Subject: Pocket quadcopter with its own controller

We supply gadgets to two large retail chains and want a nano quadcopter toy, sold ready to fly with its radio controller, for children of eight and up. We expect 200,000 sets a year. The chains reopen the price every year, so this must be a cheap product with few parts and little handwork.

The smaller the aircraft, the better it sells. With its rotors turning it must fit in a 60 mm circle, stand no more than 25 mm high and weigh under 9 g. It must fly for 0.12 hours, about seven minutes, on a charge, and answer at 30 m. Children will hold a rotor still, and that must not burn out a motor.

Small aircraft get lost and crushed in bags, so this one has to travel in its controller, protected but visible to shoppers. Packed like that, the set must fit a carton of 120 x 80 x 50 mm inside and weigh under 120 g with cells.

The controls are the usual ones: throttle and turn under the left thumb, forward and sideways under the right, all proportional, with trims. The throttle stays where it is put.

The controller runs on AAA cells (IEC R03, up to 10.5 x 44.5 mm). They must be reachable only with a tool, the fastener must not get lost, and cells put in backwards must do no harm. We already buy a USB charging lead for one 3.7 V lithium cell. It ends in a two-pin Molex 51021-0200 plug, and the aircraft must take it. The set has to pass EN 71 and EN 62115.

Our contract factory does die casting, stamping, injection and blow moulding, circuit assembly, pad printing, sewing and packing. It buys from the usual traders in motors, batteries, switches and screws.

---

**How small can it be and still fly for seven minutes?**

The aircraft budget is motors 2.8 g, cell 2.2 g, populated board 0.8 g, shells 1.4 g, and propellers, foam and wires 0.3 g. That makes 7.5 g, so each rotor carries 1.9 gf in hover.

The shafts stand on a 22 mm square with 20.6 mm propellers, which leaves 1.4 mm between neighbouring discs. The swept circle is 31.1 + 20.6 = 51.7 mm. I estimate 0.63 A in hover, so an 80 mAh cell lasts 0.080 / 0.63 = 0.127 h, or 7.6 minutes.

Two other sizes frame the choice:
- An 18 mm square takes 16.6 mm propellers. Ideal hover power rises by a factor of 20.6 / 16.6 = 1.24, and the flight drops to about 6.1 minutes.
- The 60 mm circle would allow 24 mm propellers and about 14 % less power. It makes the aircraft, its bay and the controller larger, so I hold it in reserve.

**Direct drive at 42,500 rpm**

Gears would add eight pieces and their friction, so each propeller is pressed straight onto a bought 4 x 12 mm coreless motor with a 0.7 mm shaft.

By estimate a rotor gives 3 gf at 51,000 rpm on 0.095 mN m, and the body under it takes a tenth of that. Hover then needs 42,500 rpm and 0.07 mN m, against a continuous rating of 0.08. Full throttle at 54,000 rpm needs 0.095 x (54/51)² = 0.11 mN m. That is below the 0.15 mN m peak but above the continuous rating, so it is for bursts only, and the processor still needs a time limit for them. It lifts about 1.6 times the weight at 3.7 V.

A shunt on each motor lets the processor hold the current to 0.45 A. Four motors then take 1.8 A, and the cell's 25 C rating is 2.0 A. If a rotor is held, all four motors stop after 0.3 s. In that time the winding takes 0.45² x 3.7 x 0.3 = 0.22 J.

**Two shells that clamp the board**

Motors glued to the arms of a bare board would save a shell, but every crash would load the board and its solder joints. Instead a white frame carries the motors and cell, an orange canopy covers them, and the 0.8 mm board is caught between.

Both shells are moulded PP, with walls of 0.75 and 0.7 mm. At each arm tip a frame loop snaps over a canopy barb. The loop is free for 5 mm, is 0.75 mm thick and moves 0.8 mm, so its strain is 1.5 x 0.75 x 0.8 / 5² = 3.6 %. The posts' curve deepens them to 1.2 mm, and so raises the strain to 5.8 %. ABS would not take that; if PP fails in trials, the barb must shrink. Four snaps replace four screws and their weight.

The 14 x 13 x 7.5 mm pouch cell sits in a belly under the board, with 0.3 mm on each side. A ring of 2 mm double-sided foam, cut on a steel-rule die, is squeezed to 1.5 mm and holds the cell down. The aerial goes above the board, away from the cell. It is a quarter wave, 300,000 / (4 x 2,440) = 31 mm, bent to an S under the crown.

The propellers are PA6, moulded in two hands. Only the top 0.7 mm of each bore grips. It is 0.65 mm wide and held to 0.03 mm either way, so it holds 12 to 25 N by estimate, against 0.03 N of thrust. Whether a child can pull it off has to be tried.

**A bay between the thumbs**

A drawer in the underside would protect the aircraft but hide it. An open clip on top would show it but not protect it. A round bay in the middle of the deck under a hinged clear lid is meant to do both, and a hinged lid does not get lost.

The bay is about 45 mm inside and 47.4 mm outside. At the deck its wall stands 1.6 mm from the stick mounds: the stick centres lie 40.0 mm from the bay's centre, less 14.6 and 23.8 mm. Letting the rotors turn in there would need about 54 mm inside, and the controller would grow from 107 to about 116 mm. I keep the small bay, so the blades must be turned along its wall before the lid shuts.

The two AAA cells lie under the bay. In the grips there is only 8.7 mm under the circuit board, too little for a 10.5 mm cell, and two doors would be needed. The stack of cells, bay and lid reaches 38.2 mm. The sticks already reach 41.4 mm, so the cells cost no carton height.

The lid is clear PC, 1.2 mm thick. It turns on a 2 x 16 mm coiled spring pin, which grips the holes and gives friction. A tongue at the front snaps under a catch inside the bay. The hinge has no stop of its own: pushed past upright, the lid swings on and lies down on the lamp's boss.

**Sticks, trims and cells**

Bought two-axis modules with potentiometers give proportional control. The left one has a friction brake on the throttle; the other three axes spring back. Each ABS stick is one piece, with a round skirt that closes the window in the housing. The window's edge stops it at 25 degrees. Each trim pad rocks on four tactile switches.

The circuit board runs round the cell box, with the sticks and trims on its wings. The cell contacts are stamped phosphor bronze, sprung over the ends of the cell box, so they need no screws.

One reversed cell cancels the other. With both reversed, a diode trips a resettable fuse. Moulded ribs limit how far a cell can bend a contact. The door has two hooks and one M2 screw. The screw's thread cannot fall back through the door's 1.7 mm hole, and it runs in a brass insert.

**What 200,000 sets a year ask of the shapes**

Every plastic piece is injection moulded. Frame, canopy, door and bottom housing have their undercuts arranged as shut-offs, so their moulds need no slides. The top housing needs two for the pin hole, each stick two, and the lid three. The housings are ABS, 1.5 mm thick on the deck and 1.9 mm at the sides.

**Wires and order of assembly**

1. Solder the aerial and motor leads with the flight board open in a jig, and the cell last. Fold the cell under the board onto its foam.
2. Slide the frame on from below. Open channels in its cradles pass the soldered leads. Snap on the canopy and press on the propellers.
3. Pin the lid to the top housing, turn the housing face down and drop in the pads.
4. Fit the circuit board, with the sticks already pressed on, using four 2 x 6 screws.
5. Close the bottom with four 2 x 8 screws. Two slack leads let the halves lie side by side while they are joined.

Propellers and AAA cells are changed by the user. The pouch cell is soldered, so replacing it means opening the snaps and using an iron. That saves a plug's weight, but EU Regulation 2023/1542 demands user-replaceable cells from February 2027. Sets sold there after that need a plug, which isn't in the model yet.

**Check against the brief**

- 60 mm circle: met, 51.7 mm.
- Height 25 mm: met, 20 mm.
- Aircraft under 9 g: met by estimate, 7.5 g.
- 0.12 h of flight: to be tested. The estimate of 0.127 h is for pure hover on a new, full cell, which leaves little reserve for climbing or ageing. If the test falls short, the propellers must grow.
- 30 m range: to be tested.
- Held rotor: current limit and cut-out provided; to be tested.
- Travels protected and visible: visible under the clear lid; protection against crushing isn't shown until the lid's sag under load is compared with its gap over the propellers.
- Carton 120 x 80 x 50 mm: met, 107 x 72 x 41.4 mm with the lid shut.
- Set under 120 g: met by estimate, about 100 g.
- Proportional controls, trims, throttle that stays: met.
- AAA cells behind a tool: met, by a screw; the 50 x 21.5 mm box takes two of 44.5 x 10.5 mm.
- Fastener not lost: the screw can't fall out of the door, but turning it on may wind it out; a retaining washer has to be added.
- Reversed cells: covered electrically by fuse and diode. A reversed cell's nub can press a contact 1.1 mm deeper than one the right way round. That means about 900 MPa, past the strip's 700 MPa yield, so each leaf at a minus end needs a stop behind it.
- Charging plug: met, with the matching 53047-0210 socket; the buyer must still tell us the lead's polarity and charging current.
- EN 71 and EN 62115: to be tested.
- 200,000 a year: moulding and stamping suit it, but mould cavities and assembly times have to be worked out.
- Low price, little handwork: not costed. Sixteen wire ends are still soldered by hand, eleven in the aircraft and five in the controller.

The weak spots are the thin margin between hover torque and motor rating, the blades that must be set by hand before the lid shuts, and the latch. A finger presses the latch above the bay's rim, nearer to the tongue's root than to its barb, so the opening force has to be tried. Motor temperature has to be measured over a full flight.

design.py (build123d, millimetres) builds the pieces and their assembly, and ends with product, the parts list, where each made piece names the folder of its shop programs. Its other words: bodies: what moves as one, the first standing still; joins: how the copies of a body hold; joints: a tree, each at 0 in the pose drawn; after: joints that move first; holds_by: the pair that keeps a setting, or hand, or load; loose: taken away before the rest moves; flexible: thin and springy; stops: copies that meet at the end of a range; followers: pushed along until they touch; cables: drawn only; order: each copy with the way it comes from, and how far; show: about six seconds of the product at work; limbs: a latch, tab or flap that bends as part of its piece; yearly: how many are made in a year; spec: the ratings, loads, sizes and flows of such a product; turn: leaves its place by turning; lead: screwed in along its way; drives: what moves each axis; balances: it walks, flies, swims or balances; tolerances: datums, sizes and fits that matter, by piece. Part 1 of 2:

FILE: design.py
"""Pico quadcopter, standing in the bay of its radio controller, with the lid open."""
import math

from build123d import *


# ---- Aircraft: z from the soles of its feet, the arms on the diagonals
PITCH = 22
ARM = PITCH / math.sqrt(2)
ARM_ANGLES = (45, 135, 225, 315)  # front right, front left, rear left, rear right
SKIN, TRAY_WALL = 0.7, 0.75  # walls of canopy and frame
FLIGHT_Z, FLIGHT_T = 9.9, 0.8  # the flight board's underside and thickness
CANOPY_Z = FLIGHT_Z + FLIGHT_T
POD_R, ARM_HALF, ARM_BLEND = 3.2, 2.55, 5
CHEEK_CORNER, CHEEK_R, CHEEK_WAIST, CHEEK_SWEEP = 6.9, 2.2, 7.4, 9.5
CHEEK_H, CHEEK_EDGE = 3, 1.9
# sections that steer half an arm of the canopy from the pod to the middle: rim along and across the arm, where the section aims, its crest, its height
CANOPY_ROWS = [(15.5, ARM_HALF, 15.5, 15.5, 3), (12, ARM_HALF, 12, 12, 3.05), (9, ARM_HALF, 9, 9, 3.4),
               (7.4, ARM_HALF, 6.4, 6.4, 3.7), (5.8, 3.2, 0, 2.6, 4.7), (4.5, 4.5, 0, 0, 4.7)]
CANOPY_SECTION = [(1, 0), (0.98, 0.7), (0.7, 1), (0, 1)]  # share of the width and of the height
POD_NECK_R, POD_NECK_Z, POD_TOP_R, POD_H = 2.75, 3.3, 2.45, 5.2
POD_EYE, SLIT_R, SLIT_W, SLIT_Z = 2.8, 1.95, 2.8, 4
POD_HEADROOM = 0.2  # over the motor, so that only the board lies between the two shells
BARB_W, BARB_REACH, BARB_TOP, BARB_FALL, BARB_CREST = 2.2, 4.15, 1.2, 0.12, 0.7
LOOP_W, LOOP_R, LOOP_CURVE, LOOP_CORNER, LOOP_TOP = 4.8, 3.35, 5, 1.2, 13.1
LOOP_ROOT = 7
LOOP_PLAY = 0.1  # beside and over a barb: it latches on a board of 0.7 to 0.9, and the foam pad takes up what is left
TRAY_Z, TRAY_EDGE = 7.4, 1
CRADLE_R, CRADLE_Z, COLLAR_Z, FOOT_R, FOOT_W, WINDOW_Z = 2.7, 5, 8.4, 2.1, 2.5, 4.8
BELLY, BELLY_Z, BELLY_R, BELLY_DRAFT = (16.1, 15.1), 0.15, 2.1, 0.6
BELLY_SLOT_AT, BELLY_SLOT_W, BELLY_SLOT_Z = 3.5, 2.6, 4.8
LEAD_AT, LEAD_SPACING, LEAD_HOLE, LEAD_D = 12.2, 2, 0.5, 0.3  # the motor leads come up through the arm and are soldered on top
CHANNEL_AT, CHANNEL_W, LEDGE = 11, (1.8, 2.8), 0.6  # their channel in the cradle, at its foot and its mouth; it lets the lamp's light out too
POUCH, POUCH_TERRACE = (14, 13, 7.5), 1.2  # a 751314 cell; its protection board lies on the sealed end
PROTECTION, PROTECTION_Z = (10, 2.8), 0.4
POUCH_Z = BELLY_Z + TRAY_WALL
POUCH_PADS, POUCH_HOLE, POUCH_LEAD_D = [(-6.3, 3.9), (-6.3, -3.9)], 0.7, 0.6  # plus and minus
AERIAL_PAD, AERIAL_HOLE, AERIAL_D, AERIAL_H, AERIAL_BEND, AERIAL_TIP = (4.4, -5.2), 0.5, 0.4, 2.8, 1.6, 9.6  # a quarter wave of stiff wire, 31 mm
FOAM, FOAM_WINDOW, FOAM_ENDS, FOAM_R, FOAM_T = 12.6, 5.6, (2.1, 0.4), 0.6, 2  # a ring round the radio, open at the crystal, squeezed 25 %
MOTOR_D, MOTOR_L, MOTOR_Z, MOTOR_GRIP, SHAFT_D, SHAFT_OUT = 4, 12, 3, 0.08, 0.7, 4.5  # a 0412 coreless motor
MOTOR_TOP = MOTOR_Z + MOTOR_L
MOTOR_OHMS, SHUNT_OHMS, POUCH_MAH, POUCH_C, POUCH_BURST_C = 3.7, 0.1, 80, 25, 50
CAN_WALL, TUBE_D, TUBE_L, NOSE_H, BUSH_D, BUSH_L = 0.2, 1.5, 8.6, 0.4, 1.2, 1
MAGNET_D, WINDING_D, WINDING_BORE, ROTOR_DISC_Z, COMMUTATOR_D, END_CAP_L = 2.6, 3.4, 2.8, -9.6, 1.1, 2
HUB_D, HUB_STEM_D, HUB_H, HUB_Z, HUB_VENT, BLADE_Z = 2.4, 2.1, 4.2, 15.8, 0.4, 2.3
HUB_GRIP, HUB_GRIP_L, HUB_PLAY = 0.05, 0.7, 0.02  # only the top of the bore grips, with 12 to 25 N; the rest guides
HUB_GRIP_BAND = 0.03  # the gripping bore is held to this, each way
HUB_BORE_L = MOTOR_TOP + SHAFT_OUT - HUB_Z  # the shaft's end meets the bore's floor
# radius, chord, blade angle, thickness; the blades are as thin as the melt will fill
BLADE_ROWS = [(0.7, 1.5, 30, 0.7), (2, 1.9, 28, 0.65), (3.5, 2.9, 25, 0.6), (5, 3.55, 22, 0.6), (6.5, 3.8, 19.5, 0.6),
              (8, 3.55, 17.5, 0.6), (9.2, 2.85, 16, 0.55), (9.9, 1.9, 15.5, 0.45), (10.3, 0.7, 15, 0.35)]
BLADE_EDGE = 0.3
BLADE_ANGLES = (-25, 21, -48, 39)
MINI_SWITCH, MINI_SWITCH_X, MINI_LEVER, MINI_TRAVEL = (2.4, 5.2, 1.4), 5, (3.4, 1.3, 0.9), 1.5
# The charging socket is a Molex PicoBlade 53047-0210 for the 51021-0200 plug; it lies in a notch of the board with its pins on the top copper
SOCKET, SOCKET_MOUTH, SOCKET_PITCH, SOCKET_PIN, SOCKET_TAIL, SOCKET_PIN_Z = (4.25, 4.2, 3.2), (3.05, 3.2, 2.4), 1.25, 0.3, 2.3, 1.15
SOCKET_Y, SOCKET_PLAY = 3.6, 0.1  # its back; it stands high enough for the foam to pass under it, so its lip comes half a millimetre out of the canopy
SOCKET_Z = CANOPY_Z + SOCKET_PIN / 2 - SOCKET_PIN_Z

# ---- Controller: origin on the table under the middle of the bay
# right half of the outline as x, y, radius: front hollow, grip, shoulder, waist, nose
OUTLINE = [(18.5, -52, -26), (39.8, -18, 13.7), (34.6, 22.2, 17.8), (16.5, 46.2, -8), (2.5, 27.3, 12)]
STEP = [(23.5, -2.5, 6.5), (32.8, 3.9, -2.5), (62, 6.3, 2), (62, 48, 2)]  # the lower deck round the sticks
SEAM, SHOULDER, DECK, STEP_H, STEP_RUN, BEVEL, BILGE = 17, 21.8, 26.2, 1.2, 1.6, 4.5, 7.5
REAR_DECK = DECK - STEP_H
SIDE_LEAN, STEP_SIDE = 0.12, 0.4  # behind the step the side leans in further, so that the step runs down to the seam
DECK_EDGE, STEP_EDGE, MOUND_BLEND, COLLAR_BLEND, BEZEL_BLEND, SMALL_EDGE = 1.2, 1.2, 1.5, 0.5, 0.6, 0.3
WALL, SIDE_WALL, LIP_H, LIP_PLAY, SEAM_BREAK = 1.5, 1.9, 1.2, 0.1, 0.25
BAY_R, BAY_WALL, BAY_FLOOR = 23.7, 1.2, 15.5
RIM_Z, RIM_SLOPE = 29.1, 5.4
NEST_Y, NEST_OUT, NEST_R, NEST_WALL, NEST_H, STOWED_YAW = 1, 0.9, 3.1, 0.9, 2.6, 2.3
BLOCK_W, BLOCK_Y, BLOCK_Z = 13, 15.6, 27.8
PANEL_W, PANEL_Y, PANEL_H = 19, 34, 0.9
HINGE_Y, HINGE_Z, KNUCKLE_W, KNUCKLE_R, PIN_D, PIN_L = 22.3, 33.5, 10, 2, 2, 16
PIN_FREE, PIN_WALL = 2.15, 0.25  # a coiled spring pin, ISO 8751, as it is before it closes to its holes
LID_OPEN, LID_WALL, LID_TOP, LID_EDGE_Z, LID_EDGE_R = 90, 1.2, 38.2, 36.9, 7.5  # the dome is level, and so a little full at the front, where it clears the stowed blades
LUG_W, LUG_R, LUG_PLAY, LID_NOTCH_Y, LID_NOTCH_R, COLLAR_NOTCH_Z = 3, 2.3, 0.15, 19.1, 1, 30.9
LID_BACK = 101  # the hinge has no stop: pushed on, the lid swings so much further and lies down on the lamp's boss
TONGUE_W, TONGUE_T, TONGUE_Y, TONGUE_Z, TONGUE_SLIT, TONGUE_LEAN = 11, 1.2, -19.9, 19.3, 1.1, 0.3
LIFT, LIFT_Z = (9, 2.5, 1.1), 29.4  # the ledge by which a fingertip presses the tongue in and lifts the lid
LATCH_ROOT, LATCH_FLEX = 33.6, 5
CATCH_W, CATCH_Z, CATCH_H, CATCH_PLAY, CATCH_BITE = 6, 21.2, 2.4, 0.25, 0.6
CREST_Z = CATCH_Z - CATCH_PLAY
STICK_X, STICK_Y, PIVOT_Z = 33, 22.6, 18.4
MOUND_R, MOUND_WALL, GATE, GATE_R = 16, 1.4, 17.4, 4.6
SKIRT_R, SKIRT_WALL, SKIRT_ANGLE = 14.2, 1.1, 81  # the rim stays under the mound with the stick in a corner of its window
STEM_R, STEM_TOP, STEM_BORE = 2.45, 16.6, 2.2
CAP_R, CAP_RIM, CAP_TOP, DIMPLE_R = 6.2, 20.6, 23, 0.7
DIMPLE_RINGS = ((2.5, 5), (4.7, 10))
STICK_SWING = math.degrees(math.asin((GATE / 2 + SMALL_EDGE) / (MOUND_R - SMALL_EDGE)) - math.asin((STEM_R + SMALL_EDGE) / (MOUND_R - SMALL_EDGE)))
PAD_X, PAD_Y, PAD_R, PAD_TOP, PAD_PLAY, BEZEL_R, BEZEL_H = 40.1, -3.9, 6.75, 28.6, 0.25, 7.9, 1.4
PAD_FLANGE_R, PAD_FLANGE_Z, PAD_WALL, PAD_KEY, PAD_ROCK, PAD_POST_GAP = 7.9, 23, 1.1, 1.2, 2.1, 0.15
BOARD_Z, BOARD_T, BOARD_INSET = 10.2, 1.2, 2.35
BOARD_OUTLINE = [(26.5, 6.4, -2), (30.5, -16.3, 2), (46.9, -14.3, 4)] + [(x, y, r - BOARD_INSET) for x, y, r in OUTLINE[2:]]
BOARD_TOP = BOARD_Z + BOARD_T
CONTROLLER_AERIAL_PAD = (19.6, 10.6)
SUPPLY_PADS = [(31, 9.4), (28.6, 9.4)]  # minus and plus, clear of the stick's skirt
GIMBAL, GIMBAL_H, GIMBAL_WALL, POT, POT_PINS, GIMBAL_LEGS = 13, 10.5, 0.8, (3.2, 9.6, 10), 2.5, (12.2, 10)
POT_AT = (GIMBAL + POT[0]) / 2
YOKE, TRUNNION_D, LEVER_D, LEVER_FLATS, LEVER_L, LEVER_SEAT = (10.8, 8, 3.6), 2.4, 4, 3, 12, 7
TACT_AT, TACT_TRAVEL, POWER_Y = 6.75, 0.25, 27.7
SLIDER_KNOB, SLIDER_FLANGE, SLIDER_PLAY = (5, 3.6), (10.5, 5.6, 1.2), 0.35
BUZZER_Y, BUZZER_D, BUZZER_H, BUZZER_PINS = 20.3, 9, 5.5, 4
LAMP_Y, LAMP_D, LAMP_Z, LAMP_PINS = 32.8, 3, 20.2, 2.54
SOUND_SLOTS = [(x, BUZZER_Y) for x in (-3, 0, 3)]
SCREW_D, PILOT_D, CLEAR_D, BOSS_D, HEAD_ROOM, HEAD_Z = 2, 1.6, 2.2, 4.2, 4.6, 8.4
GRIP_SCREW, NOSE_SCREW, BOARD_SCREWS = (39.8, -22.3), (13.5, 26), [(32.5, -14.8), (46, 8)]
CELL_D, CELL_L, CELL_Z, CELL_YS = 10.3, 44.3, 6.65, (-10.1, 0.7)  # AAA, IEC R03
CELL_WAYS = (-1, 1)  # the way that each plus pole points along x
BOX_Y = sum(CELL_YS) / 2
RIB_PLUS, RIB_MINUS, RIB_AT, RIB_T, RIB_Z = 21.6, 22.7, 3.4, 1.1, 2.6  # ribs beside each leaf stop the cell, whichever way round it lies; its nub passes between them
MARK, MARK_NUB, MARK_DEPTH, SIGN, SIGN_X = (26, 7), (2.4, 3), 0.3, (4, 1), 9  # how the cells lie, sunk into the box's roof
BOX, BOX_WALL, BOX_TOP = (50, 21.5), 1.4, 12.1  # cell compartment, inside, at its roof
DOOR, DOOR_T, DOOR_PLAY = (53, 24.6), 1.3, 0.15
DOOR_SCREW_Y, DOOR_EAR_R, DOOR_SEAT_Z, DOOR_HOOK_X, DOOR_HOOK = 11.6, 3.5, 2, 14, (6, 1.4, 1)
DOOR_SEAT_T, DOOR_HOLE, NECK, CAPTIVE_L = 1.2, 1.7, (1.4, 2), 5  # the M2 screw is wound through the door once; then its neck turns free there
INSERT_D, INSERT_L, INSERT_BOSS = 3, 4, 6
SCOOP, SCOOP_X = (8, 3, 2), 11  # for a fingernail under the door's edge
STRIP_T, STRIP_W, STRIP_R, CLIP_TOP, CLIP_GAP = 0.25, 5, 0.5, 22.5, 1.28  # cell contacts of CuSn8 in spring temper R740, which yields above 700 MPa
CLIP_LEG, CLIP_JAW, LEAF_ANGLE, LEAF_RETURN, LEAF_TIP, STRAP_W, EYE_D = 15.5, 6, 16, 57, 2.3, 3, 1.2  # the long jaw keeps the clip from rocking on its tab
LEAF_FREE = 8.5  # degrees that a leaf stands further out without a cell: it presses on cells of 43.5 to 44.5, and stays under 600 MPa with a cell against the ribs
LEG_FREE = 1.5  # degrees that the outer leg is closed further than its tab lets it
CLIP_X = (BOX[0] + BOX_WALL) / 2

# ---- Bought switches of the controller
TACT_SWITCH_W = 6  # body, both ways
TACT_SWITCH_H = 11  # height of the button's top over the board
TACT_SWITCH_HB = 3.5  # height of the body over the board
TACT_SWITCH_BUTTON = 3.5  # button diameter
TACT_SWITCH_RIM = 11  # height of the button's round part; below H if a square head for a cap stands on it
TACT_SWITCH_SQ = 0.0  # side of the square head, 0 if none
TACT_SWITCH_PX = 6.5  # terminals apart along x, middle of hole or pad
TACT_SWITCH_PY = 4.5  # terminals apart along y
TACT_SWITCH_LEG = 0.7  # terminal width
TACT_SWITCH_PIN = 3.5  # terminal length below the board's top, 0 for surface mount
TACT_SWITCH_SPAN = 7  # width over the terminals
SLIDE_SWITCH_L = 8.6  # body length along the travel
SLIDE_SWITCH_W = 4.4  # body width
SLIDE_SWITCH_H = 4.5  # body height, along the lever
SLIDE_SWITCH_TURN = 0  # 0: lever up from the board, 90: lever level with the board
SLIDE_SWITCH_MID = 2.25  # height of the body's middle above the board
SLIDE_SWITCH_LEVER = 2  # how far the lever stands out
SLIDE_SWITCH_LEVER_X = 2  # lever size along the travel
SLIDE_SWITCH_LEVER_Y = 1.5  # lever size across
SLIDE_SWITCH_TRAVEL = 2  # travel from one position to the next
SLIDE_SWITCH_WAYS = 2  # positions
SLIDE_SWITCH_PINS = [[-2, 0], [0, 0], [2, 0]]  # pins' places on the board, x and y
SLIDE_SWITCH_PEGS = [-4.1, 4.1]  # x of the frame's solder legs, if it has them
SLIDE_SWITCH_PIN = 0.6  # pin width

UP = (Align.CENTER, Align.CENTER, Align.MIN)
DOWN = (Align.CENTER, Align.CENTER, Align.MAX)


def polar(radius, angle):
    return Vector(radius * math.cos(math.radians(angle)), radius * math.sin(math.radians(angle)))


def tan(angle):
    return math.tan(math.radians(angle))


def both_sides(*places):
    return [(side * x, y) for x, y in places for side in (-1, 1)]


def mirrored(half):
    return half + [(-x, y, r) for x, y, r in reversed(half)]


def contour(arcs, inset=0.0, z=0.0):
    """A face bounded by arcs (x, y, radius) and their tangents, anticlockwise; a negative radius is a hollow."""
    arcs = [(Vector(x, y, z), r - inset) for x, y, r in arcs]
    pairs = list(zip(arcs, arcs[1:] + arcs[:1]))
    normals = [math.degrees(math.atan2((b - a).Y, (b - a).X) - math.acos((ra - rb) / (b - a).length)) for (a, ra), (b, rb) in pairs]
    edges = []
    for k, ((a, ra), (b, rb)) in enumerate(pairs):
        start, end = normals[k - 1], normals[k]
        sweep = (end - start) % 360 - (360 if ra < 0 else 0)
        edges.append(Edge.make_three_point_arc(a + polar(ra, start), a + polar(ra, start + sweep / 2), a + polar(ra, end)))
        edges.append(Edge.make_line(a + polar(ra, end), b + polar(rb, end)))
    return Face(Wire(edges))


def drafted(arcs, z0, z1, draft=1.0, inset=0.0):
    """A prism of a contour that has its size at z0 and narrows toward z1."""
    return Solid.make_loft([contour(arcs, inset + abs(z - z0) * tan(draft), z).outer_wire() for z in (z0, z1)], ruled=True)


def oblong(length, width, radius, x=0.0, y=0.0):
    """The arcs of a rectangle with round corners."""
    return [(x + i * (length / 2 - radius), y + j * (width / 2 - radius), radius) for i, j in ((1, -1), (1, 1), (-1, 1), (-1, -1))]


def post(diameter, z0, z1, draft=0.7, x=0.0, y=0.0):
    """A round post that has its diameter at z0 and narrows toward z1."""
    plane = Plane((x, y, z0), z_dir=(0, 0, z1 - z0))
    if not draft:
        return Solid.make_cylinder(diameter / 2, abs(z1 - z0), plane)
    return Solid.make_cone(diameter / 2, diameter / 2 - abs(z1 - z0) * tan(draft), abs(z1 - z0), plane)


def brick(x0, x1, y0, y1, z0, z1):
    return Solid.make_box(x1 - x0, y1 - y0, z1 - z0, Plane((x0, y0, z0)))


def turned(*points):
    """A solid of revolution about z from (radius, z) corners; a third number rounds that corner."""
    with BuildPart() as solid:
        with BuildSketch(Plane.XZ) as section:
            Polygon(*[p[:2] for p in points], align=None)
            for r, z, edge in (p for p in points if len(p) == 3):
                fillet(section.vertices().sort_by_distance((r, z, 0))[0], edge)
        revolve(axis=Axis.Z)
    return solid.part


def slab(points, half_width, plane=Plane.XZ):
    """A side outline, extruded to both sides of its plane."""
    face = plane * Face(Wire.make_polygon(points))
    return Solid.extrude(face.moved(Location(plane.z_dir * -half_width)), plane.z_dir * 2 * half_width)


def at_pods(solid, z=0.0):
    """Four copies, one on each rotor's axis, with +x pointing outboard."""
    return [Rot(0, 0, angle) * Pos(ARM, 0, z) * solid for angle in ARM_ANGLES]


# ======================================================================== aircraft
def cross():
    """The arcs of an X: four arms and the blends between them."""
    arcs = []
    for angle in ARM_ANGLES:
        tip, waist = polar(ARM - 1, angle), polar((ARM_HALF + ARM_BLEND) * math.sqrt(2), angle + 45)
        arcs += [(tip.X, tip.Y, ARM_HALF), (waist.X, waist.Y, -ARM_BLEND)]
    return arcs


def cheeks():
    """The arcs of the pillow that covers the middle of the board."""
    arcs = []
    for angle in ARM_ANGLES:
        corner, waist = polar(CHEEK_CORNER * math.sqrt(2), angle), polar(CHEEK_WAIST + CHEEK_SWEEP, angle + 45)
        arcs += [(corner.X, corner.Y, CHEEK_R), (waist.X, waist.Y, -CHEEK_SWEEP)]
    return arcs


def rounded_end(solid, radius, end=-1):
    """The solid with the edge of its top (or, with end 0, its bottom) face rounded."""
    return solid.fillet(radius, solid.faces().sort_by(Axis.Z)[end].edges())


def arm_form(wall=0.0):
    """The canopy's four arms and crown as one smooth solid; with a wall given, the room in them."""
    foot, net = -wall / 2, []
    for along, across, aim, crest, height in CANOPY_ROWS:
        inward = Vector(1, 1).normalized() if aim == 0 else Vector(0, 1)
        rim = Vector(along, across) - inward * wall
        net.append([Vector(aim if wide else crest, 0) * (1 - wide) + rim * wide + Vector(0, 0, foot + (height - wall - foot) * high) for wide, high in CANOPY_SECTION])
    flanks = [Face.make_bezier_surface(net[:3]), Face.make_bezier_surface(net[2:])]
    arch = Edge.make_bezier(*net[0])
    end = Face(Wire([arch, arch.mirror(Plane.XZ), Edge.make_line(arch @ 0, arch.mirror(Plane.XZ) @ 0)]))
    skin = [Rot(0, 0, angle) * face for angle in ARM_ANGLES for face in (*flanks, *(flank.mirror(Plane.XZ) for flank in flanks), end)]
    rim = [edge for edge in Shell(skin).edges() if abs((edge @ 0.5).Z - foot) < 0.001]
    return Solid(Shell([*skin, Face(Wire(rim))])).fix()


def canopy_room(wall=SKIN):
    with BuildPart() as room:
        add(arm_form(wall))
        add(rounded_end(drafted(cheeks(), -0.3, CHEEK_H - wall, 2, wall), CHEEK_EDGE - wall))
    return room.part


def socket_gate(z0, z1):
    """The opening that a shell's rim leaves for the charging socket."""
    return drafted(oblong(SOCKET[0] + 2 * SOCKET_PLAY, 3.4, 0.15, 0, CHEEK_WAIST), z0, z1, -1)


def canopy_notches():
    """Gates in the canopy's rim for the switch lever and the charging socket."""
    slot = MINI_LEVER[1] + MINI_TRAVEL + 0.7
    return [drafted(oblong(3, slot, 0.15, CHEEK_WAIST - 0.8, 0), -0.2, MINI_SWITCH[2] + 0.1, 3),
            socket_gate(SOCKET_Z + SOCKET[2] + SOCKET_PLAY - CANOPY_Z, -0.2)]


def pod_slits():
    """The two slits in a pod's shoulder, through which the motor shows."""
    return brick(-POD_R - 1, POD_R + 1, -SLIT_W / 2, SLIT_W / 2, SLIT_Z, POD_H + 1) - post(2 * SLIT_R, 0, POD_H + 2, 0)


def make_canopy():
    """Orange upper shell; its rim lies on z = 0."""
    pod = turned((0, 0), (POD_R, 0), (POD_R - 0.05, 1.6), (POD_NECK_R, POD_NECK_Z, 3), (POD_TOP_R, POD_H, 0.4), (0, POD_H))
    barb = turned((2.5, 0), (LOOP_R, 0), (BARB_REACH, BARB_CREST), (BARB_REACH, BARB_TOP - BARB_FALL), (LOOP_R, BARB_TOP), (2.5, BARB_TOP))
    barb &= brick(0, BARB_REACH + 1, -BARB_W / 2, BARB_W / 2, 0, BARB_TOP)
    seat = MOTOR_TOP + POD_HEADROOM - CANOPY_Z
    socket = turned((0, -1), (MOTOR_D / 2 + 0.25, -1), (MOTOR_D / 2 + 0.25, 0), (MOTOR_D / 2 + 0.07, 0.3), (MOTOR_D / 2 + 0.02, seat),
                    (POD_EYE / 2, seat), (POD_EYE / 2, POD_H + 1), (0, POD_H + 1))
    with BuildPart() as canopy:
        add(arm_form())
        add(rounded_end(drafted(cheeks(), 0, CHEEK_H, 2), CHEEK_EDGE))
        add(at_pods(pod + barb - pod_slits()))
        add(canopy_room(), mode=Mode.SUBTRACT)
        add(at_pods(socket), mode=Mode.SUBTRACT)
        add(canopy_notches(), mode=Mode.SUBTRACT)
    return canopy.part


def tray(inset, top=FLIGHT_Z):
    """The frame's arms, middle and belly as one solid, or with an inset the room in them."""
    with BuildPart() as solid:
        add(rounded_end(drafted(cross(), top, TRAY_Z + inset, 2, inset), TRAY_EDGE - inset, 0))
        add(drafted(cheeks(), top, TRAY_Z + inset - 0.1, 2, inset))
        add(drafted(oblong(*BELLY, BELLY_R), BELLY_Z + inset, top, -BELLY_DRAFT, inset))
    return solid.part


def belly_slots():
    """Two cooling slots in each side of the belly, open downward."""
    return [Rot(0, 0, 90 * side) * drafted(oblong(2.4, BELLY_SLOT_W, 0.25, BELLY[side % 2] / 2, y), BELLY_Z - 0.5, BELLY_SLOT_Z, 1)
            for side in range(4) for y in (-BELLY_SLOT_AT, BELLY_SLOT_AT)]


def leg_flats():
    """What is taken off the cone under a motor, inboard and outboard, to leave a stirrup."""
    return [slab([(way * FOOT_W / 2, -0.5), (way * 4, -0.5), (way * 4, WINDOW_Z), (way * (FOOT_W / 2 + 0.25), WINDOW_Z)], 4) for way in (-1, 1)]


def lead_channel():
    """Open from the cradle's mouth to the stirrup's floor, so that the frame slides over motors whose leads are already soldered."""
    foot, mouth = CHANNEL_W[0] / 2, CHANNEL_W[1] / 2
    across = slab([(-foot, SKIN), (foot, SKIN), (mouth, FLIGHT_Z + 0.1), (-mouth, FLIGHT_Z + 0.1)], ARM / 2, Plane.YZ)
    return across & slab([(CHANNEL_AT - ARM + 0.2, 0), (FOOT_W / 2 + 0.3, 0), (FOOT_W / 2 + 0.3, WINDOW_Z), (0, WINDOW_Z), (0, LOOP_TOP), (CHANNEL_AT - ARM - 0.2, LOOP_TOP)], POD_R)


def loop_band(*points):
    """A section (distance from the motor's axis, z), swept along the loop's curve."""
    centre = LOOP_R - LOOP_CURVE
    return Pos(centre, 0) * Rot(0, 0, 180) * turned(*[(x - centre, *rest) for x, *rest in points])


def loop_window():
    gap, bar_z = BARB_W / 2 + LOOP_PLAY, CANOPY_Z + BARB_TOP + LOOP_PLAY
    return slab([(-gap - 0.08, WINDOW_Z - 1), (gap + 0.08, WINDOW_Z - 1), (gap, bar_z), (-gap, bar_z)], 5, Plane.YZ)


def loop_gap():
    """The room between a cradle and the two posts of its loop."""
    gap = loop_band((0, LOOP_ROOT), (LOOP_R - 0.05, LOOP_ROOT), (LOOP_R - 0.02, FLIGHT_Z), (LOOP_R - 0.02, FLIGHT_Z + 0.1), (0, FLIGHT_Z + 0.1))
    gap &= slab([(1.25, LOOP_ROOT), (5, LOOP_ROOT), (5, FLIGHT_Z + 0.1), (1.2, FLIGHT_Z + 0.1)], POD_R + 0.5)
    return gap - post(2 * CRADLE_R + 0.2, LOOP_ROOT - 0.1, LOOP_TOP, 1)


def snap_loop():
    """Two posts and a bar that follow the pod's curve; the bar's inner edge leads the barb in."""
    outer, half = LOOP_R + TRAY_WALL, LOOP_W / 2
    band = loop_band((1.6, CRADLE_Z), (2.4, CRADLE_Z), (outer, LOOP_ROOT, 2), (outer + 0.04, FLIGHT_Z), (outer, LOOP_TOP + 0.1), (LOOP_R + 0.3, LOOP_TOP + 0.1),
                     (LOOP_R + 0.02, LOOP_TOP - 0.4), (LOOP_R - 0.02, FLIGHT_Z), (1.6, FLIGHT_Z))
    with BuildPart() as arch:
        with BuildSketch(Plane.YZ) as front:
            Polygon(*[(side * y, z) for side in (1, -1) for y, z in ((half - 0.5, CRADLE_Z - 0.1), (half, FLIGHT_Z), (half - 0.06, LOOP_TOP))[::side]], align=None)
            fillet(front.vertices().group_by(Axis.Y)[-1], LOOP_CORNER)
        extrude(amount=outer + 1)
    return (band & arch.part) - loop_window()


def cradle_bore():
    """The motor's seat, with a lead-in and a ledge to stop on; the canopy shuts the motor in from above."""
    grip = (MOTOR_D - MOTOR_GRIP) / 2
    return turned((0, SKIN), (grip - LEDGE - 0.1, SKIN), (grip - LEDGE, MOTOR_Z), (grip, MOTOR_Z), (grip, MOTOR_Z + 2.9), (grip + 0.035, FLIGHT_Z - 0.4), (grip + 0.25, FLIGHT_Z), (grip + 0.25, FLIGHT_Z + 0.1), (0, FLIGHT_Z + 0.1))


def make_frame():
    """White lower shell with belly, motor cradles, legs and snap loops."""
    with BuildPart() as cradle:
        add(turned((0, 0), (FOOT_R, 0, 0.5), (CRADLE_R, MOTOR_Z + 0.6, 5), (CRADLE_R + 0.08, COLLAR_Z - 0.7, 0.6), (POD_R - 0.04, COLLAR_Z, 0.8), (POD_R, FLIGHT_Z), (0, FLIGHT_Z)))
        add(leg_flats(), mode=Mode.SUBTRACT)
        add(snap_loop())
        add(loop_gap(), mode=Mode.SUBTRACT)
    with BuildPart() as frame:
        add(tray(0))
        add(tray(TRAY_WALL, FLIGHT_Z + 0.2), mode=Mode.SUBTRACT)
        add(at_pods(cradle.part))
        add(at_pods(cradle_bore() + lead_channel()), mode=Mode.SUBTRACT)
        add(belly_slots(), mode=Mode.SUBTRACT)
        add(socket_gate(SOCKET_Z - SOCKET_PLAY, FLIGHT_Z + 0.2), mode=Mode.SUBTRACT)
    return frame.part


def flight_outline():
    with BuildSketch() as outline:
        add(contour(cross()))
        add(contour(cheeks()))
        with GridLocations(PITCH, PITCH, 2, 2):
            Circle(POD_R)
            Circle(MOTOR_D / 2 + 0.03, mode=Mode.SUBTRACT)
        with Locations((0, SOCKET_Y - 0.3)):
            RectangleRounded(SOCKET[0] + 2 * SOCKET_PLAY, CHEEK_WAIST, 0.5, align=(Align.CENTER, Align.MIN), mode=Mode.SUBTRACT)  # the socket's notch
    return outline.sketch


def make_flight_board():
    with BuildPart() as board:
        extrude(flight_outline(), amount=FLIGHT_T)
        with Locations(*POUCH_PADS):
            Hole(POUCH_HOLE / 2)
        with Locations(AERIAL_PAD):
            Hole(AERIAL_HOLE / 2)
        with PolarLocations(LEAD_AT, 4, ARM_ANGLES[0]):
            with GridLocations(0, LEAD_SPACING, 1, 2):
                Hole(LEAD_HOLE / 2)
    return board.part


def blade_section(radius, chord, angle, thickness, hand):
    """A cambered section; the edge that leads is the higher one."""
    y, rise = hand * chord / 2 * math.cos(math.radians(angle)), chord / 2 * math.sin(math.radians(angle))
    camber = 0.05 * chord
    lead, trail = Vector(radius, y, BLADE_Z + rise), Vector(radius, -y, BLADE_Z - rise)
    land, middle, half = Vector(0, 0, BLADE_EDGE / 2), Vector(radius, 0, BLADE_Z + camber), Vector(0, 0, thickness / 2)
    return Face(Wire([Edge.make_spline([trail + land, middle + half, lead + land]), Edge.make_line(lead + land, lead - land),
                      Edge.make_spline([lead - land, middle - half, trail - land]), Edge.make_line(trail - land, trail + land)]))


def propeller(hand):
    """Two blades on a hub that is pressed on the 0.7 mm shaft; hand 1 lifts when it turns anticlockwise, seen from above."""
    grip, guide, land = (SHAFT_D - HUB_GRIP) / 2, (SHAFT_D + HUB_PLAY) / 2, HUB_BORE_L - HUB_GRIP_L
    blade = Solid.make_loft([blade_section(*row, hand).outer_wire() for row in BLADE_ROWS])
    with BuildPart() as prop:
        add(turned((guide + 0.15, 0), (HUB_STEM_D / 2, 0), (HUB_STEM_D / 2 + 0.02, 0.9), (HUB_D / 2, 1.4), (HUB_D / 2, HUB_H, 0.6), (HUB_VENT / 2, HUB_H),
                   (HUB_VENT / 2, HUB_BORE_L), (grip, HUB_BORE_L), (grip, land), (guide, land - 0.2), (guide, 0.3)))
        with PolarLocations(0, 2):
            add(blade)
    return prop.part


def make_propeller_a():
    return propeller(1)


def make_propeller_b():
    return propeller(-1)


# The coreless motor: its front face lies on z = 0
def make_motor_can():
    outer, inner, tube, bore = MOTOR_D / 2, MOTOR_D / 2 - CAN_WALL, TUBE_D / 2, BUSH_D / 2
    return turned((outer, -MOTOR_L), (outer, 0, 0.3), (tube, 0), (tube, NOSE_H), (bore, NOSE_H), (bore, -TUBE_L), (tube, -TUBE_L), (tube, -0.3), (inner, -0.3), (inner, -MOTOR_L))


def make_motor_bush():
    with BuildPart() as bush:
        Cylinder(BUSH_D / 2, BUSH_L, align=UP)
        Hole(SHAFT_D / 2 + 0.015)
    return bush.part


def make_motor_magnet():
    return turned((TUBE_D / 2, -1.2), (MAGNET_D / 2, -1.2), (MAGNET_D / 2, 0.2 - TUBE_L), (TUBE_D / 2, 0.2 - TUBE_L))


def make_motor_end_cap():
    """Plastic cap with the thrust seat and the two brushes."""
    outer, top = MOTOR_D / 2 - CAN_WALL, END_CAP_L - MOTOR_L
    with BuildPart() as cap:
        add(turned((0, -MOTOR_L), (outer, -MOTOR_L), (outer, top), (outer - 0.4, top), (outer - 0.4, 0.7 - MOTOR_L), (0, 0.7 - MOTOR_L)))
        with Locations((0, 0, top - 0.6)):
            with PolarLocations(COMMUTATOR_D / 2 + 0.07, 2):
                with Locations((0, 0.5)):
                    Box(0.1, 1.8, 0.4)
    return cap.part


def make_motor_shaft():
    with BuildPart() as shaft:
        add(post(SHAFT_D, 0.7 - MOTOR_L, SHAFT_OUT, 0))
        chamfer(shaft.edges().filter_by(GeomType.CIRCLE), 0.1)
    return shaft.part


def make_motor_winding():
    return turned((WINDING_BORE / 2, -0.8), (WINDING_D / 2, -0.8), (WINDING_D / 2, ROTOR_DISC_Z), (WINDING_BORE / 2, ROTOR_DISC_Z))


def make_motor_commutator():
    """The disc that carries the winding, with five segments under it."""
    bore, top, end = SHAFT_D / 2, -TUBE_L - 0.1, 1 - MOTOR_L
    with BuildPart() as hub:
        add(turned((bore, top), (WINDING_BORE / 2, top), (WINDING_BORE / 2, ROTOR_DISC_Z), (COMMUTATOR_D / 2, ROTOR_DISC_Z), (COMMUTATOR_D / 2, end), (bore, end)))
        with Locations((0, 0, end)):
            with PolarLocations(COMMUTATOR_D / 2, 5):
                Box(0.16, 0.08, 1.2, align=UP, mode=Mode.SUBTRACT)
    return hub.part


def make_pouch_cell():
    """Its sealed end, a flat terrace that carries the tabs, points toward -x."""
    length, width, thick = POUCH
    with BuildPart() as cell:
        with Locations((POUCH_TERRACE / 2, 0)):
            Box(length - POUCH_TERRACE, width, thick, align=UP)
        fillet(cell.edges(), 0.9)
        add(brick(-length / 2, 0, -PROTECTION[0] / 2, PROTECTION[0] / 2, 0, PROTECTION_Z))
    return cell.part


def make_pouch_protection():
    """The protection board, folded against the cell's end under tape."""
    with BuildPart() as board:
        with Locations(((POUCH_TERRACE - POUCH[0]) / 2, 0, PROTECTION_Z)):
            Box(POUCH_TERRACE, *PROTECTION, align=UP)
        fillet(board.edges().group_by(Axis.X)[0], 0.2)
    return board.part


def foam_corners():
    outer, inner, (x, y) = FOAM / 2, FOAM_WINDOW / 2, FOAM_ENDS
    return [(-outer, -outer), (outer, -outer), (outer, y), (inner, y), (inner, -inner), (-inner, -inner), (-inner, inner), (x, inner), (x, outer), (-outer, outer)]


def make_foam_pad():
    """It holds the cell down along all four edges, and keeps the board's parts and joints and the socket off the foil."""
    with BuildPart() as pad:
        with BuildSketch() as outline:
            Polygon(*foam_corners(), align=None)
            fillet(outline.vertices(), FOAM_R)
        extrude(amount=FOAM_T)
    return pad.part


def make_mini_switch_body():
    with BuildPart() as body:
        Box(*MINI_SWITCH, align=UP)
        with Locations((MINI_SWITCH[0] / 2, 0, MINI_SWITCH[2] / 2)):
            Box(1.7, MINI_LEVER[1] + MINI_TRAVEL, MINI_LEVER[2] + 0.1, mode=Mode.SUBTRACT)
    return body.part


def make_mini_switch_lever():
    with BuildPart() as lever:
        with Locations((MINI_SWITCH[0] / 2 - 0.8, 0, MINI_SWITCH[2] / 2)):
            Box(*MINI_LEVER, align=(Align.MIN, Align.CENTER, Align.CENTER))
        chamfer(lever.edges().group_by(Axis.X)[-1], 0.15)
    return lever.part


def make_charging_socket():
    """Its origin lies under its back; the mouth faces +y."""
    width, depth, height = SOCKET_MOUTH
    wall = (SOCKET[2] - height) / 2
    with BuildPart() as socket:
        Box(*SOCKET, align=(Align.CENTER, Align.MIN, Align.MIN))
        add(brick(-width / 2, width / 2, SOCKET[1] - depth, SOCKET[1], wall, wall + height), mode=Mode.SUBTRACT)
        add(brick(-SOCKET[0] / 2, SOCKET[0] / 2, SOCKET[1] - depth / 2, SOCKET[1], SOCKET_PIN_Z - 0.4, SOCKET_PIN_Z + 0.4), mode=Mode.SUBTRACT)  # keyways for the plug's ribs
        with Locations((0, -SOCKET_TAIL, SOCKET_PIN_Z)):
            with GridLocations(SOCKET_PITCH, 0, 2, 1):
                Box(SOCKET_PIN, SOCKET_TAIL + SOCKET[1] - 0.8, SOCKET_PIN, align=(Align.CENTER, Align.MIN, Align.CENTER))
    return socket.part


# ======================================================================== controller
PLAN = mirrored(OUTLINE)
STICKS = both_sides((STICK_X, STICK_Y))
PADS = both_sides((PAD_X, PAD_Y))
RIM = Plane((0, 0, RIM_Z), x_dir=(1, 0, 0), z_dir=(0, -tan(RIM_SLOPE), 1))


def bevelled(foot, top, side, lean, bevel, edge):
    """The outline from its foot up: a side that leans in, the bevel, and a deck."""
    shoulder = top - (bevel - side - lean) * (DECK - SHOULDER) / BEVEL
    with BuildPart() as form:
        loft([contour(PLAN, side, foot), contour(PLAN, side + lean, shoulder), contour(PLAN, bevel, top)], ruled=True)
        if edge:
            fillet(form.edges().filter_by(Plane.XY).filter_by_position(Axis.Z, foot + 1, top), edge)
    return form.part


def deck_form(wall=0.0, side=0.0, foot=SEAM):
    """The top housing as a solid: side, bevel, two decks and the mounds. With walls given, the room under it, which has no blends."""
    bevel, top, edge = BEVEL + 0.45 * wall, DECK - wall, 0 if wall else DECK_EDGE
    step = Solid.make_loft([contour(mirrored(STEP), inset - 0.3 * wall, z).outer_wire() for inset, z in
                            ((0.3, foot), (0, top - STEP_H), (-STEP_RUN, top + 0.1))], ruled=True)
    lowered = bevelled(foot - 0.2, top - STEP_H, side - 0.1, STEP_SIDE + 0.1, bevel, edge)
    mound = Solid.make_sphere(MOUND_R - min(wall, MOUND_WALL), angle1=3, angle2=90)
    with BuildPart() as form:
        add(bevelled(foot, top, side, SIDE_LEAN, bevel, edge))
        add(step - lowered, mode=Mode.SUBTRACT)
        if edge:
            fillet([brow for brow in form.faces().sort_by(Axis.Z)[-1].edges() if step.distance_to(brow @ 0.5) < 0.001], STEP_EDGE)
        with Locations(*[(x, y, PIVOT_Z) for x, y in STICKS]):
            add(mound)
        if edge:
            fillet(form.edges(Select.NEW), MOUND_BLEND)
    return form.part


def bay_form(grow=0.0):
    """The room in the bay, round the block under the hinge; grown, the outside of its wall and floor."""
    floor = BAY_FLOOR - grow
    inner = BAY_R - BAY_WALL + grow
    well = turned((0, floor), (inner - 0.35, floor, 0.5 + grow), (inner + 0.1, HINGE_Z + 4), (0, HINGE_Z + 4))
    block = drafted(oblong(BLOCK_W + 1 - 2 * grow, 14, 2 - grow, 0, BLOCK_Y - 0.5 + grow + 7), floor - 1, BLOCK_Z - grow, 2)
    return well - rounded_end(block, 1 - 0.5 * grow)


def knuckle():
    with BuildPart() as tower:
        add(drafted(oblong(KNUCKLE_W + 0.16, 2 * KNUCKLE_R + 0.2, 0.4, 0, HINGE_Y), REAR_DECK - 0.5, HINGE_Z, 0.6))
        with Locations((0, HINGE_Y, HINGE_Z)):
            Cylinder(KNUCKLE_R - 0.03, KNUCKLE_W - 0.1, rotation=(0, 90, 0))
    return tower.part


def catch_shaft():
    """The way in the bay's floor through which the underside of the lid's catch is moulded."""
    foot = BAY_FLOOR - BAY_WALL - 0.5
    return drafted(oblong(CATCH_W + 0.6, 4, 0.3, 0, TONGUE_Y - 2), foot, CATCH_Z, 0.6) & post(2 * (BAY_R - BAY_WALL), foot, CATCH_Z, 0.6)


def block_rooms():
    """The hollows under the block and the knuckle."""
    return [drafted(oblong(BLOCK_W - 2 * BAY_WALL, 5.2, 0.7, 0, BLOCK_Y + BAY_WALL + 2.8), SEAM, BLOCK_Z - BAY_WALL, 1),
            drafted(oblong(KNUCKLE_W - 2.4, 1.6, 0.4, 0, HINGE_Y), SEAM, HINGE_Z - 2.2, 0.6)]


def make_top_housing():
    inside = DECK - WALL
    ledge = TONGUE_Y - CATCH_PLAY
    with BuildPart() as top:
        add(deck_form())
        add(rounded_end(post(2 * BAY_R + 0.4, SHOULDER - 1, HINGE_Z, 1) & (RIM * brick(-30, 30, -30, 30, -15, 0)), SMALL_EDGE))  # collar of the bay
        fillet(top.edges(Select.NEW), COLLAR_BLEND)
        add([rounded_end(post(2 * BEZEL_R + 0.4, REAR_DECK, DECK + BEZEL_H, 5, x, y), BEZEL_BLEND) for x, y in PADS])
        fillet(top.edges(Select.NEW), BEZEL_BLEND)
        panel = rounded_end(drafted(oblong(PANEL_W + 2, 14, 4, 0, PANEL_Y - 6), REAR_DECK - 0.7, REAR_DECK + PANEL_H, 35), STEP_EDGE)
        add(panel & drafted(PLAN, REAR_DECK - 0.9, REAR_DECK + 1.5, 45, BEVEL - 0.7))
        add(rounded_end(post(LAMP_D + 3, REAR_DECK - 1, REAR_DECK + PANEL_H + 0.5, 12, 0, LAMP_Y), SMALL_EDGE))
        add(brick(-9.5, 9.5, HINGE_Y - 3, HINGE_Y + 3, COLLAR_NOTCH_Z, HINGE_Z + 1), mode=Mode.SUBTRACT)  # room for the lugs

        # inside
        add(deck_form(WALL, SIDE_WALL, SEAM - 0.5), mode=Mode.SUBTRACT)
        add([post(2 * PAD_FLANGE_R + 0.9, SEAM, inside, 1, x, y) for x, y in PADS], mode=Mode.SUBTRACT)
        add(drafted(PLAN, SEAM - 0.1, SEAM + LIP_H + 0.2, 2, SIDE_WALL / 2 - 0.02), mode=Mode.SUBTRACT)  # rebate for the lip
        add(drafted(PLAN, SEAM, SHOULDER - 0.3, 1.5, 1.15) & drafted(oblong(15, 8, 1, 0, -BAY_R), SEAM, SHOULDER, 1), mode=Mode.SUBTRACT)  # the front wall thins where the bay comes near
        add(bay_form(BAY_WALL) & brick(-30, 30, -30, 30, 0, REAR_DECK - 0.3))
        ribs = [drafted(oblong(6.4, 1.1, 0.3, x, y), REAR_DECK - 0.1, CLIP_TOP + STRIP_T + 0.25, 0.55) for x, y in both_sides(*[(CLIP_X - 2.2, y) for y in CELL_YS])]
        add(ribs)  # they keep the cell contacts on their tabs
        add(rounded_end(drafted(oblong(BLOCK_W + 0.6, 8.2, 1.8, 0, BLOCK_Y + 3.8), REAR_DECK - 0.6, BLOCK_Z + 0.3, 1), 0.3))
        add(bay_form(), mode=Mode.SUBTRACT)
        fillet([lip for lip in top.edges(Select.NEW) if abs(RIM.to_local_coords(lip @ 0.5).Z) < 0.001], SMALL_EDGE)
        add(knuckle())
        add(block_rooms(), mode=Mode.SUBTRACT)
        with Locations((0, HINGE_Y, HINGE_Z)):
            Cylinder(PIN_D / 2, KNUCKLE_W + 1, rotation=(0, 90, 0), mode=Mode.SUBTRACT)

        # half rings that locate two of the aircraft's feet, and the lid's catch
        nest = post(2 * (NEST_R + NEST_WALL), BAY_FLOOR - 0.2, BAY_FLOOR + NEST_H, 1) - post(2 * NEST_R, BAY_FLOOR + NEST_H + 0.1, BAY_FLOOR - 0.3, 1)
        nest &= brick(0.6, 5, -5, 5, 0, DECK)
        add([Pos(0, NEST_Y) * half for half in at_pods(Pos(NEST_OUT, 0) * nest)[2:]])
        add(slab([(ledge, CATCH_Z), (ledge, CATCH_Z + 0.5), (ledge - 1.4, CATCH_Z + CATCH_H), (0.6 - BAY_R, CATCH_Z + CATCH_H), (0.6 - BAY_R, CATCH_Z)], CATCH_W / 2, Plane.YZ))
        add(catch_shaft(), mode=Mode.SUBTRACT)

        # openings for sticks, pads and lamp
        with BuildSketch(Plane.XY.offset(REAR_DECK + 1)):
            with Locations(*STICKS):
                RectangleRounded(GATE, GATE, GATE_R)
        extrude(amount=MOUND_R, mode=Mode.SUBTRACT)
        fillet([lip for lip in top.edges(Select.NEW) if all(min((lip @ t - Vector(x, y, PIVOT_Z)).length for x, y in STICKS) > MOUND_R - 0.01 for t in (0, 1))], SMALL_EDGE)
        add([post(2 * (PAD_R + PAD_PLAY), inside - 0.5, PAD_TOP, 0, x, y) for x, y in PADS], mode=Mode.SUBTRACT)
        add(post(LAMP_D + 0.2, SHOULDER, PAD_TOP, 0, 0, LAMP_Y), mode=Mode.SUBTRACT)
        with Locations(*[(x, y, inside + 0.2) for x, y in PADS]):
            with PolarLocations(PAD_R + PAD_PLAY + 1.2, 2, 45):
                Box(2, PAD_KEY, 2, align=DOWN)  # keys against turning

        # screw bosses
        bosses = [(place, BOARD_Z) for place in both_sides(GRIP_SCREW)] + [(place, BOARD_TOP) for place in both_sides(NOSE_SCREW, *BOARD_SCREWS)]
        for (x, y), foot in bosses:
            roof = (DECK if y < 0 else REAR_DECK) - WALL
            add(post(BOSS_D + 0.3, roof + 0.5, foot, 0.6, x, y))
            add(Pos(x, y) * turned((0, foot - 0.1), (PILOT_D / 2 + 0.4, foot - 0.1), (PILOT_D / 2, foot + 0.4), (PILOT_D / 2 - 0.13, roof - 0.5), (0, roof - 0.5)), mode=Mode.SUBTRACT)
        add(drafted(PLAN, SEAM - 0.1, SEAM + SEAM_BREAK, 1, -2) - drafted(PLAN, SEAM + SEAM_BREAK + 0.1, SEAM - 0.2, 45, -0.1), mode=Mode.SUBTRACT)
    return top.part


def hull_form(wall=0.0, side=0.0, top=SEAM):
    """The bottom housing as a solid; with walls given, the room in it."""
    return rounded_end(drafted(PLAN, top, wall, 1, side), BILGE - side, 0)


def cell_box(grow=0.0):
    """The room for the cells; grown, the outside of its walls."""
    return drafted(oblong(BOX[0] + 2 * grow, BOX[1] + 2 * grow, 0.8 + grow, 0, BOX_Y), BOX_TOP + grow, 0.4 if grow else -0.5, -0.6)


def door_form(grow, z0, z1, draft=1.0):
    """The door's plate with the ear for its screw."""
    ear = oblong(2 * DOOR_EAR_R + 0.4, 9, DOOR_EAR_R, 0, DOOR_SCREW_Y + DOOR_EAR_R - 4.5)
    return drafted(oblong(*DOOR, 2, 0, BOX_Y), z0, z1, draft, -grow) + drafted(ear, z0, z1, draft, -grow)


def contact_windows():
    """Openings in the roof of the cell box, through which the contacts' leaves hang."""
    half = STRIP_W / 2 + 0.2
    window = brick(CELL_L / 2 - 1.6, BOX[0] / 2, -half, half, BOX_TOP - 0.3, BOX_TOP + BOX_WALL + 1)
    return [Pos(0, y) * Rot(0, 0, turn) * window for y in CELL_YS for turn in (0, 180)]


def contact_tabs():
    """The cell box's end walls rise above its roof; the contacts are pushed over them."""
    tab = drafted(oblong(BOX_WALL - 0.02, BOX[1] - 3, 0.62), BOX_TOP + 1, CLIP_TOP, 0.55)
    return [Pos(x, BOX_Y) * rounded_end(tab, STRIP_R) for x in (-CLIP_X, CLIP_X)]


def hook_slots():
    """Pockets for the door's two hooks: the part moulded from below, and the part moulded from above."""
    edge, half = BOX_Y - DOOR[1] / 2 - DOOR_PLAY, DOOR_HOOK[0] / 2 + 0.2
    under = [brick(x - half, x + half, edge, BOX_Y - BOX[1] / 2 + 0.3, 0.5, WALL + DOOR_HOOK[2] + 0.6) for x in (-DOOR_HOOK_X, DOOR_HOOK_X)]
    over = [brick(x - half, x + half, edge - 2.2, edge + 0.1, WALL, WALL + 2) for x in (-DOOR_HOOK_X, DOOR_HOOK_X)]
    return under, over

def cell_marks():
    """A cell's outline with its plus and minus, for each of the two places."""
    with BuildPart() as mark:
        with BuildSketch(Plane.XY.offset(BOX_TOP - 0.1)):
            RectangleRounded(*MARK, 0.6)
            with Locations((MARK[0] / 2, 0)):
                RectangleRounded(2 * MARK_NUB[0], MARK_NUB[1], 0.6)
            with Locations((-SIGN_X, 0), (SIGN_X, 0)):
                Rectangle(*SIGN, mode=Mode.SUBTRACT)
            with Locations((SIGN_X, 0)):
                Rectangle(*SIGN, rotation=90, mode=Mode.SUBTRACT)
        extrude(amount=MARK_DEPTH + 0.1)
    return [Pos(0, y) * Rot(0, 0, 90 - 90 * way) * mark.part for way, y in zip(CELL_WAYS, CELL_YS)]


def cell_ribs():
    """A cell that is dropped, or pushed in askew, meets these before it can overbend a leaf."""
    ribs, wall = [], BOX[0] / 2 + BOX_WALL / 2
    for way, y in zip(CELL_WAYS, CELL_YS):
        for end, face in ((way, RIB_PLUS), (-way, RIB_MINUS)):
            rib = drafted(oblong(wall - face, RIB_T, 0.2, (wall + face) / 2), BOX_TOP + 0.2, RIB_Z, 0.55)
            rib &= slab([(face + 1.2, RIB_Z), (wall, RIB_Z), (wall, BOX_TOP + 1), (face - 0.1, BOX_TOP + 1), (face - 0.1, RIB_Z + 1.8)], RIB_T)
            ribs += [Pos(0, y + side * RIB_AT) * Rot(0, 0, 90 - 90 * end) * rib for side in (-1, 1)]
    return ribs


def scoop_form(grow=0.0):
    """The hollow at the door's edge; grown, the outside of its wall."""
    length, width, depth = SCOOP
    return drafted(oblong(length, width, 1.2, SCOOP_X, BOX_Y + DOOR[1] / 2 + 1), 0.4 if grow else -0.2, depth + grow, 2, -grow)


def door_rooms():
    """What is hollowed from below for the cells, the door and its screw's insert."""
    seat = DOOR_SEAT_Z + DOOR_SEAT_T
    return [cell_box(), *cell_marks(), door_form(DOOR_PLAY, -0.2, DOOR_T), scoop_form(), post(2 * DOOR_EAR_R + 0.1, 1, seat, 1, 0, DOOR_SCREW_Y),
            post(INSERT_D, 1, seat + INSERT_L + 1, 0, 0, DOOR_SCREW_Y)]


def head_wells():
    return [post(HEAD_ROOM + 0.2, -0.5, HEAD_Z, 0.7, x, y) for x, y in both_sides(GRIP_SCREW, NOSE_SCREW)]


def make_bottom_housing():
    towers = both_sides(GRIP_SCREW, NOSE_SCREW)
    with BuildPart() as bottom:
        add(hull_form())
        add(drafted(PLAN, SEAM - SEAM_BREAK, SEAM + 0.1, 1, -2) - drafted(PLAN, SEAM - SEAM_BREAK - 0.1, SEAM + 0.2, 45, -0.1), mode=Mode.SUBTRACT)
        add(drafted(PLAN, SEAM - 0.1, SEAM + LIP_H, 2, SIDE_WALL / 2 + LIP_PLAY - 0.02))
        add(hull_form(WALL, SIDE_WALL, SEAM + LIP_H + 0.1), mode=Mode.SUBTRACT)

        # cell box with the door's rebate and screw boss
        add(cell_box(BOX_WALL))
        add(door_form(DOOR_PLAY + 1.2, 1, DOOR_T + BOX_WALL))
        add(post(2 * DOOR_EAR_R + 2.4, 1, DOOR_SEAT_Z + 2.4, 1, 0, DOOR_SCREW_Y))
        add(post(INSERT_BOSS, 3, BOARD_Z - 0.8, 0.7, 0, DOOR_SCREW_Y))
        add(scoop_form(1.2))
        add(door_rooms(), mode=Mode.SUBTRACT)
        add(cell_ribs())
        add(drafted(oblong(CELL_L - 6, 1.4, 0.3, 0, BOX_Y), BOX_TOP + 0.2, CELL_Z + 2.3, 3))  # ridge between the cells
        add(contact_windows() + sum(hook_slots(), []), mode=Mode.SUBTRACT)
        add(contact_tabs())

        # screw towers, and posts under the sticks and pads
        add([post(HEAD_ROOM + 2.6, 1, BOARD_Z, 0.7, x, y) for x, y in towers])
        add(head_wells(), mode=Mode.SUBTRACT)
        add([post(CLEAR_D, HEAD_Z - 1, BOARD_Z + 1, 0, x, y) for x, y in towers], mode=Mode.SUBTRACT)
        add([post(2.4, 1, BOARD_Z, 1, x, y) for x, y in STICKS + PADS])

        # power slider's window and the slots under the buzzer
        with BuildSketch(Plane.XY.offset(-0.5)):
            with Locations((0, POWER_Y)):
                RectangleRounded(SLIDER_KNOB[0] + SLIDE_SWITCH_TRAVEL + 2 * SLIDER_PLAY, SLIDER_KNOB[1] + 2 * SLIDER_PLAY, 0.5)
            with Locations(*SOUND_SLOTS):
                SlotOverall(6, 1.6, rotation=90)
        extrude(amount=WALL + 1, mode=Mode.SUBTRACT)
    return bottom.part


def make_cell_door():
    edge = BOX_Y - DOOR[1] / 2
    width, reach, thick = DOOR_HOOK
    low = WALL + 0.1
    hook = slab([(edge, 0.5), (edge + 1.25, 0.5), (edge + 1.25, low + thick), (edge - reach + 0.4, low + thick), (edge - reach, low + thick - 0.4), (edge - reach, low), (edge, low)],
                width / 2, Plane.YZ)
    with BuildPart() as door:
        add(door_form(0, 0, DOOR_T))
        add(post(2 * DOOR_EAR_R - 0.3, 1, DOOR_SEAT_Z + DOOR_SEAT_T, 1, 0, DOOR_SCREW_Y))
        add(post(HEAD_ROOM, -0.1, DOOR_SEAT_Z, 1, 0, DOOR_SCREW_Y), mode=Mode.SUBTRACT)
        add(post(DOOR_HOLE, 0, DOOR_SEAT_Z + 2, 0, 0, DOOR_SCREW_Y), mode=Mode.SUBTRACT)
        with Locations((-DOOR_HOOK_X, 0), (DOOR_HOOK_X, 0)):
            add(hook)
        with BuildSketch():
            with Locations((0, BOX_Y + 6)):
                with GridLocations(0, 2, 1, 4):
                    SlotOverall(14, 1)
        extrude(amount=0.3, mode=Mode.SUBTRACT)  # thumb grip
    return door.part


def lid_form(wall=0.0):
    """The lid as a solid dome; with a wall given, the room in it."""
    foot, side = RIM_Z - 4 - wall, BAY_R - 0.2 - wall
    with BuildPart() as dome:
        with BuildSketch(Plane.XZ) as section:
            with BuildLine():
                Polyline((0, LID_TOP - wall), (0, foot), (side + 0.3, foot), (side, LID_EDGE_Z - wall * 0.85))
                TangentArc((0, LID_TOP - wall), (side, LID_EDGE_Z - wall * 0.85), tangent=(1, 0))
            make_face()
            fillet(section.vertices().sort_by_distance((side, LID_EDGE_Z, 0))[0], LID_EDGE_R - wall)
        revolve(axis=Axis.Z)
    return dome.part


def thumb_recess():
    """The gap in the lid's front in which the latch tongue hangs."""
    back = TONGUE_Y + TONGUE_T
    side = slab([(-BAY_R - 3, CREST_Z), (back, CREST_Z), (back + TONGUE_LEAN, LID_TOP), (-BAY_R - 3, LID_TOP)], TONGUE_W, Plane.YZ)
    return side & drafted(oblong(TONGUE_W + 2 * TONGUE_SLIT + 0.4, 20, 1, 0, TONGUE_Y), LID_TOP + 1, TONGUE_Z, 1)


def knuckle_room():
    """The notch between the lid's lugs; its corners are round, for they carry the hinge's load."""
    return drafted(oblong(KNUCKLE_W + 2 * LUG_PLAY, 8, LID_NOTCH_R, 0, LID_NOTCH_Y + 4), RIM_Z, LID_TOP, 0)


def make_lid():
    """Drawn shut, on the bay's rim."""
    back, barb, crest = TONGUE_Y + TONGUE_T, TONGUE_Y - CATCH_PLAY - CATCH_BITE, CREST_Z
    width, reach, thick = LIFT
    with BuildPart() as lugs:
        with BuildSketch(Plane.YZ.offset(KNUCKLE_W / 2 + LUG_PLAY)):
            with Locations((HINGE_Y, HINGE_Z)):
                Circle(LUG_R)
        extrude(amount=LUG_W)
        fillet(lugs.edges().group_by(Axis.X)[-1], SMALL_EDGE)
        mirror(about=Plane.YZ)
    tongue = slab([(TONGUE_Y + TONGUE_LEAN, LID_TOP), (TONGUE_Y, crest), (TONGUE_Y + 0.3, TONGUE_Z), (back - 0.03, TONGUE_Z), (back, crest), (back + TONGUE_LEAN, LID_TOP)], TONGUE_W, Plane.YZ)
    tongue &= slab([(x * side, z) for side in (1, -1) for x, z in ((TONGUE_W / 2 - 0.4, TONGUE_Z), (TONGUE_W / 2, crest), (TONGUE_W / 2 - 0.25, LID_TOP))[::side]], BAY_R)
    ledge = rounded_end(drafted(oblong(width, 2 * reach, reach - 1, 0, TONGUE_Y + TONGUE_LEAN / 2), LIFT_Z, LIFT_Z + thick), SMALL_EDGE)
    with BuildPart() as lid:
        add(lid_form())
        add([lid_form(LID_WALL), RIM * brick(-30, 30, -30, 30, -15, 0), thumb_recess() - tongue], mode=Mode.SUBTRACT)
        add(tongue & (lid_form(LID_WALL / 2) + brick(-TONGUE_W, TONGUE_W, -BAY_R, 0, 0, RIM_Z - 2)))
        add(slab([(TONGUE_Y + 0.6, crest), (barb, crest), (barb, crest - 0.4), (TONGUE_Y + 0.6, TONGUE_Z + 0.1)], CATCH_W / 2, Plane.YZ))
        add(ledge & brick(-width, width, -BAY_R, back - 0.3, RIM_Z, LID_TOP))
        add(knuckle_room(), mode=Mode.SUBTRACT)
        add(lugs.part)
        with Locations((0, HINGE_Y, HINGE_Z)):
            Cylinder(PIN_D / 2, 2 * BAY_R, rotation=(0, 90, 0), mode=Mode.SUBTRACT)
    return lid.part


def make_hinge_pin():
    """It springs out against knuckle and lugs: it stays in the long hole, and holds the lid by friction in the short ones."""
    outer, inner = PIN_FREE / 2, PIN_FREE / 2 - PIN_WALL
    return turned((outer - 0.15, 0), (outer, 0.7), (outer, PIN_L - 0.7), (outer - 0.15, PIN_L), (inner - 0.15, PIN_L), (inner, PIN_L - 0.7), (inner, 0.7), (inner - 0.15, 0))


def lever_section(play=0.0):
    with BuildSketch() as section:
        Circle(LEVER_D / 2 + play)
        Rectangle(LEVER_FLATS + 2 * play, 2 * LEVER_D, mode=Mode.INTERSECT)
    return section.sketch
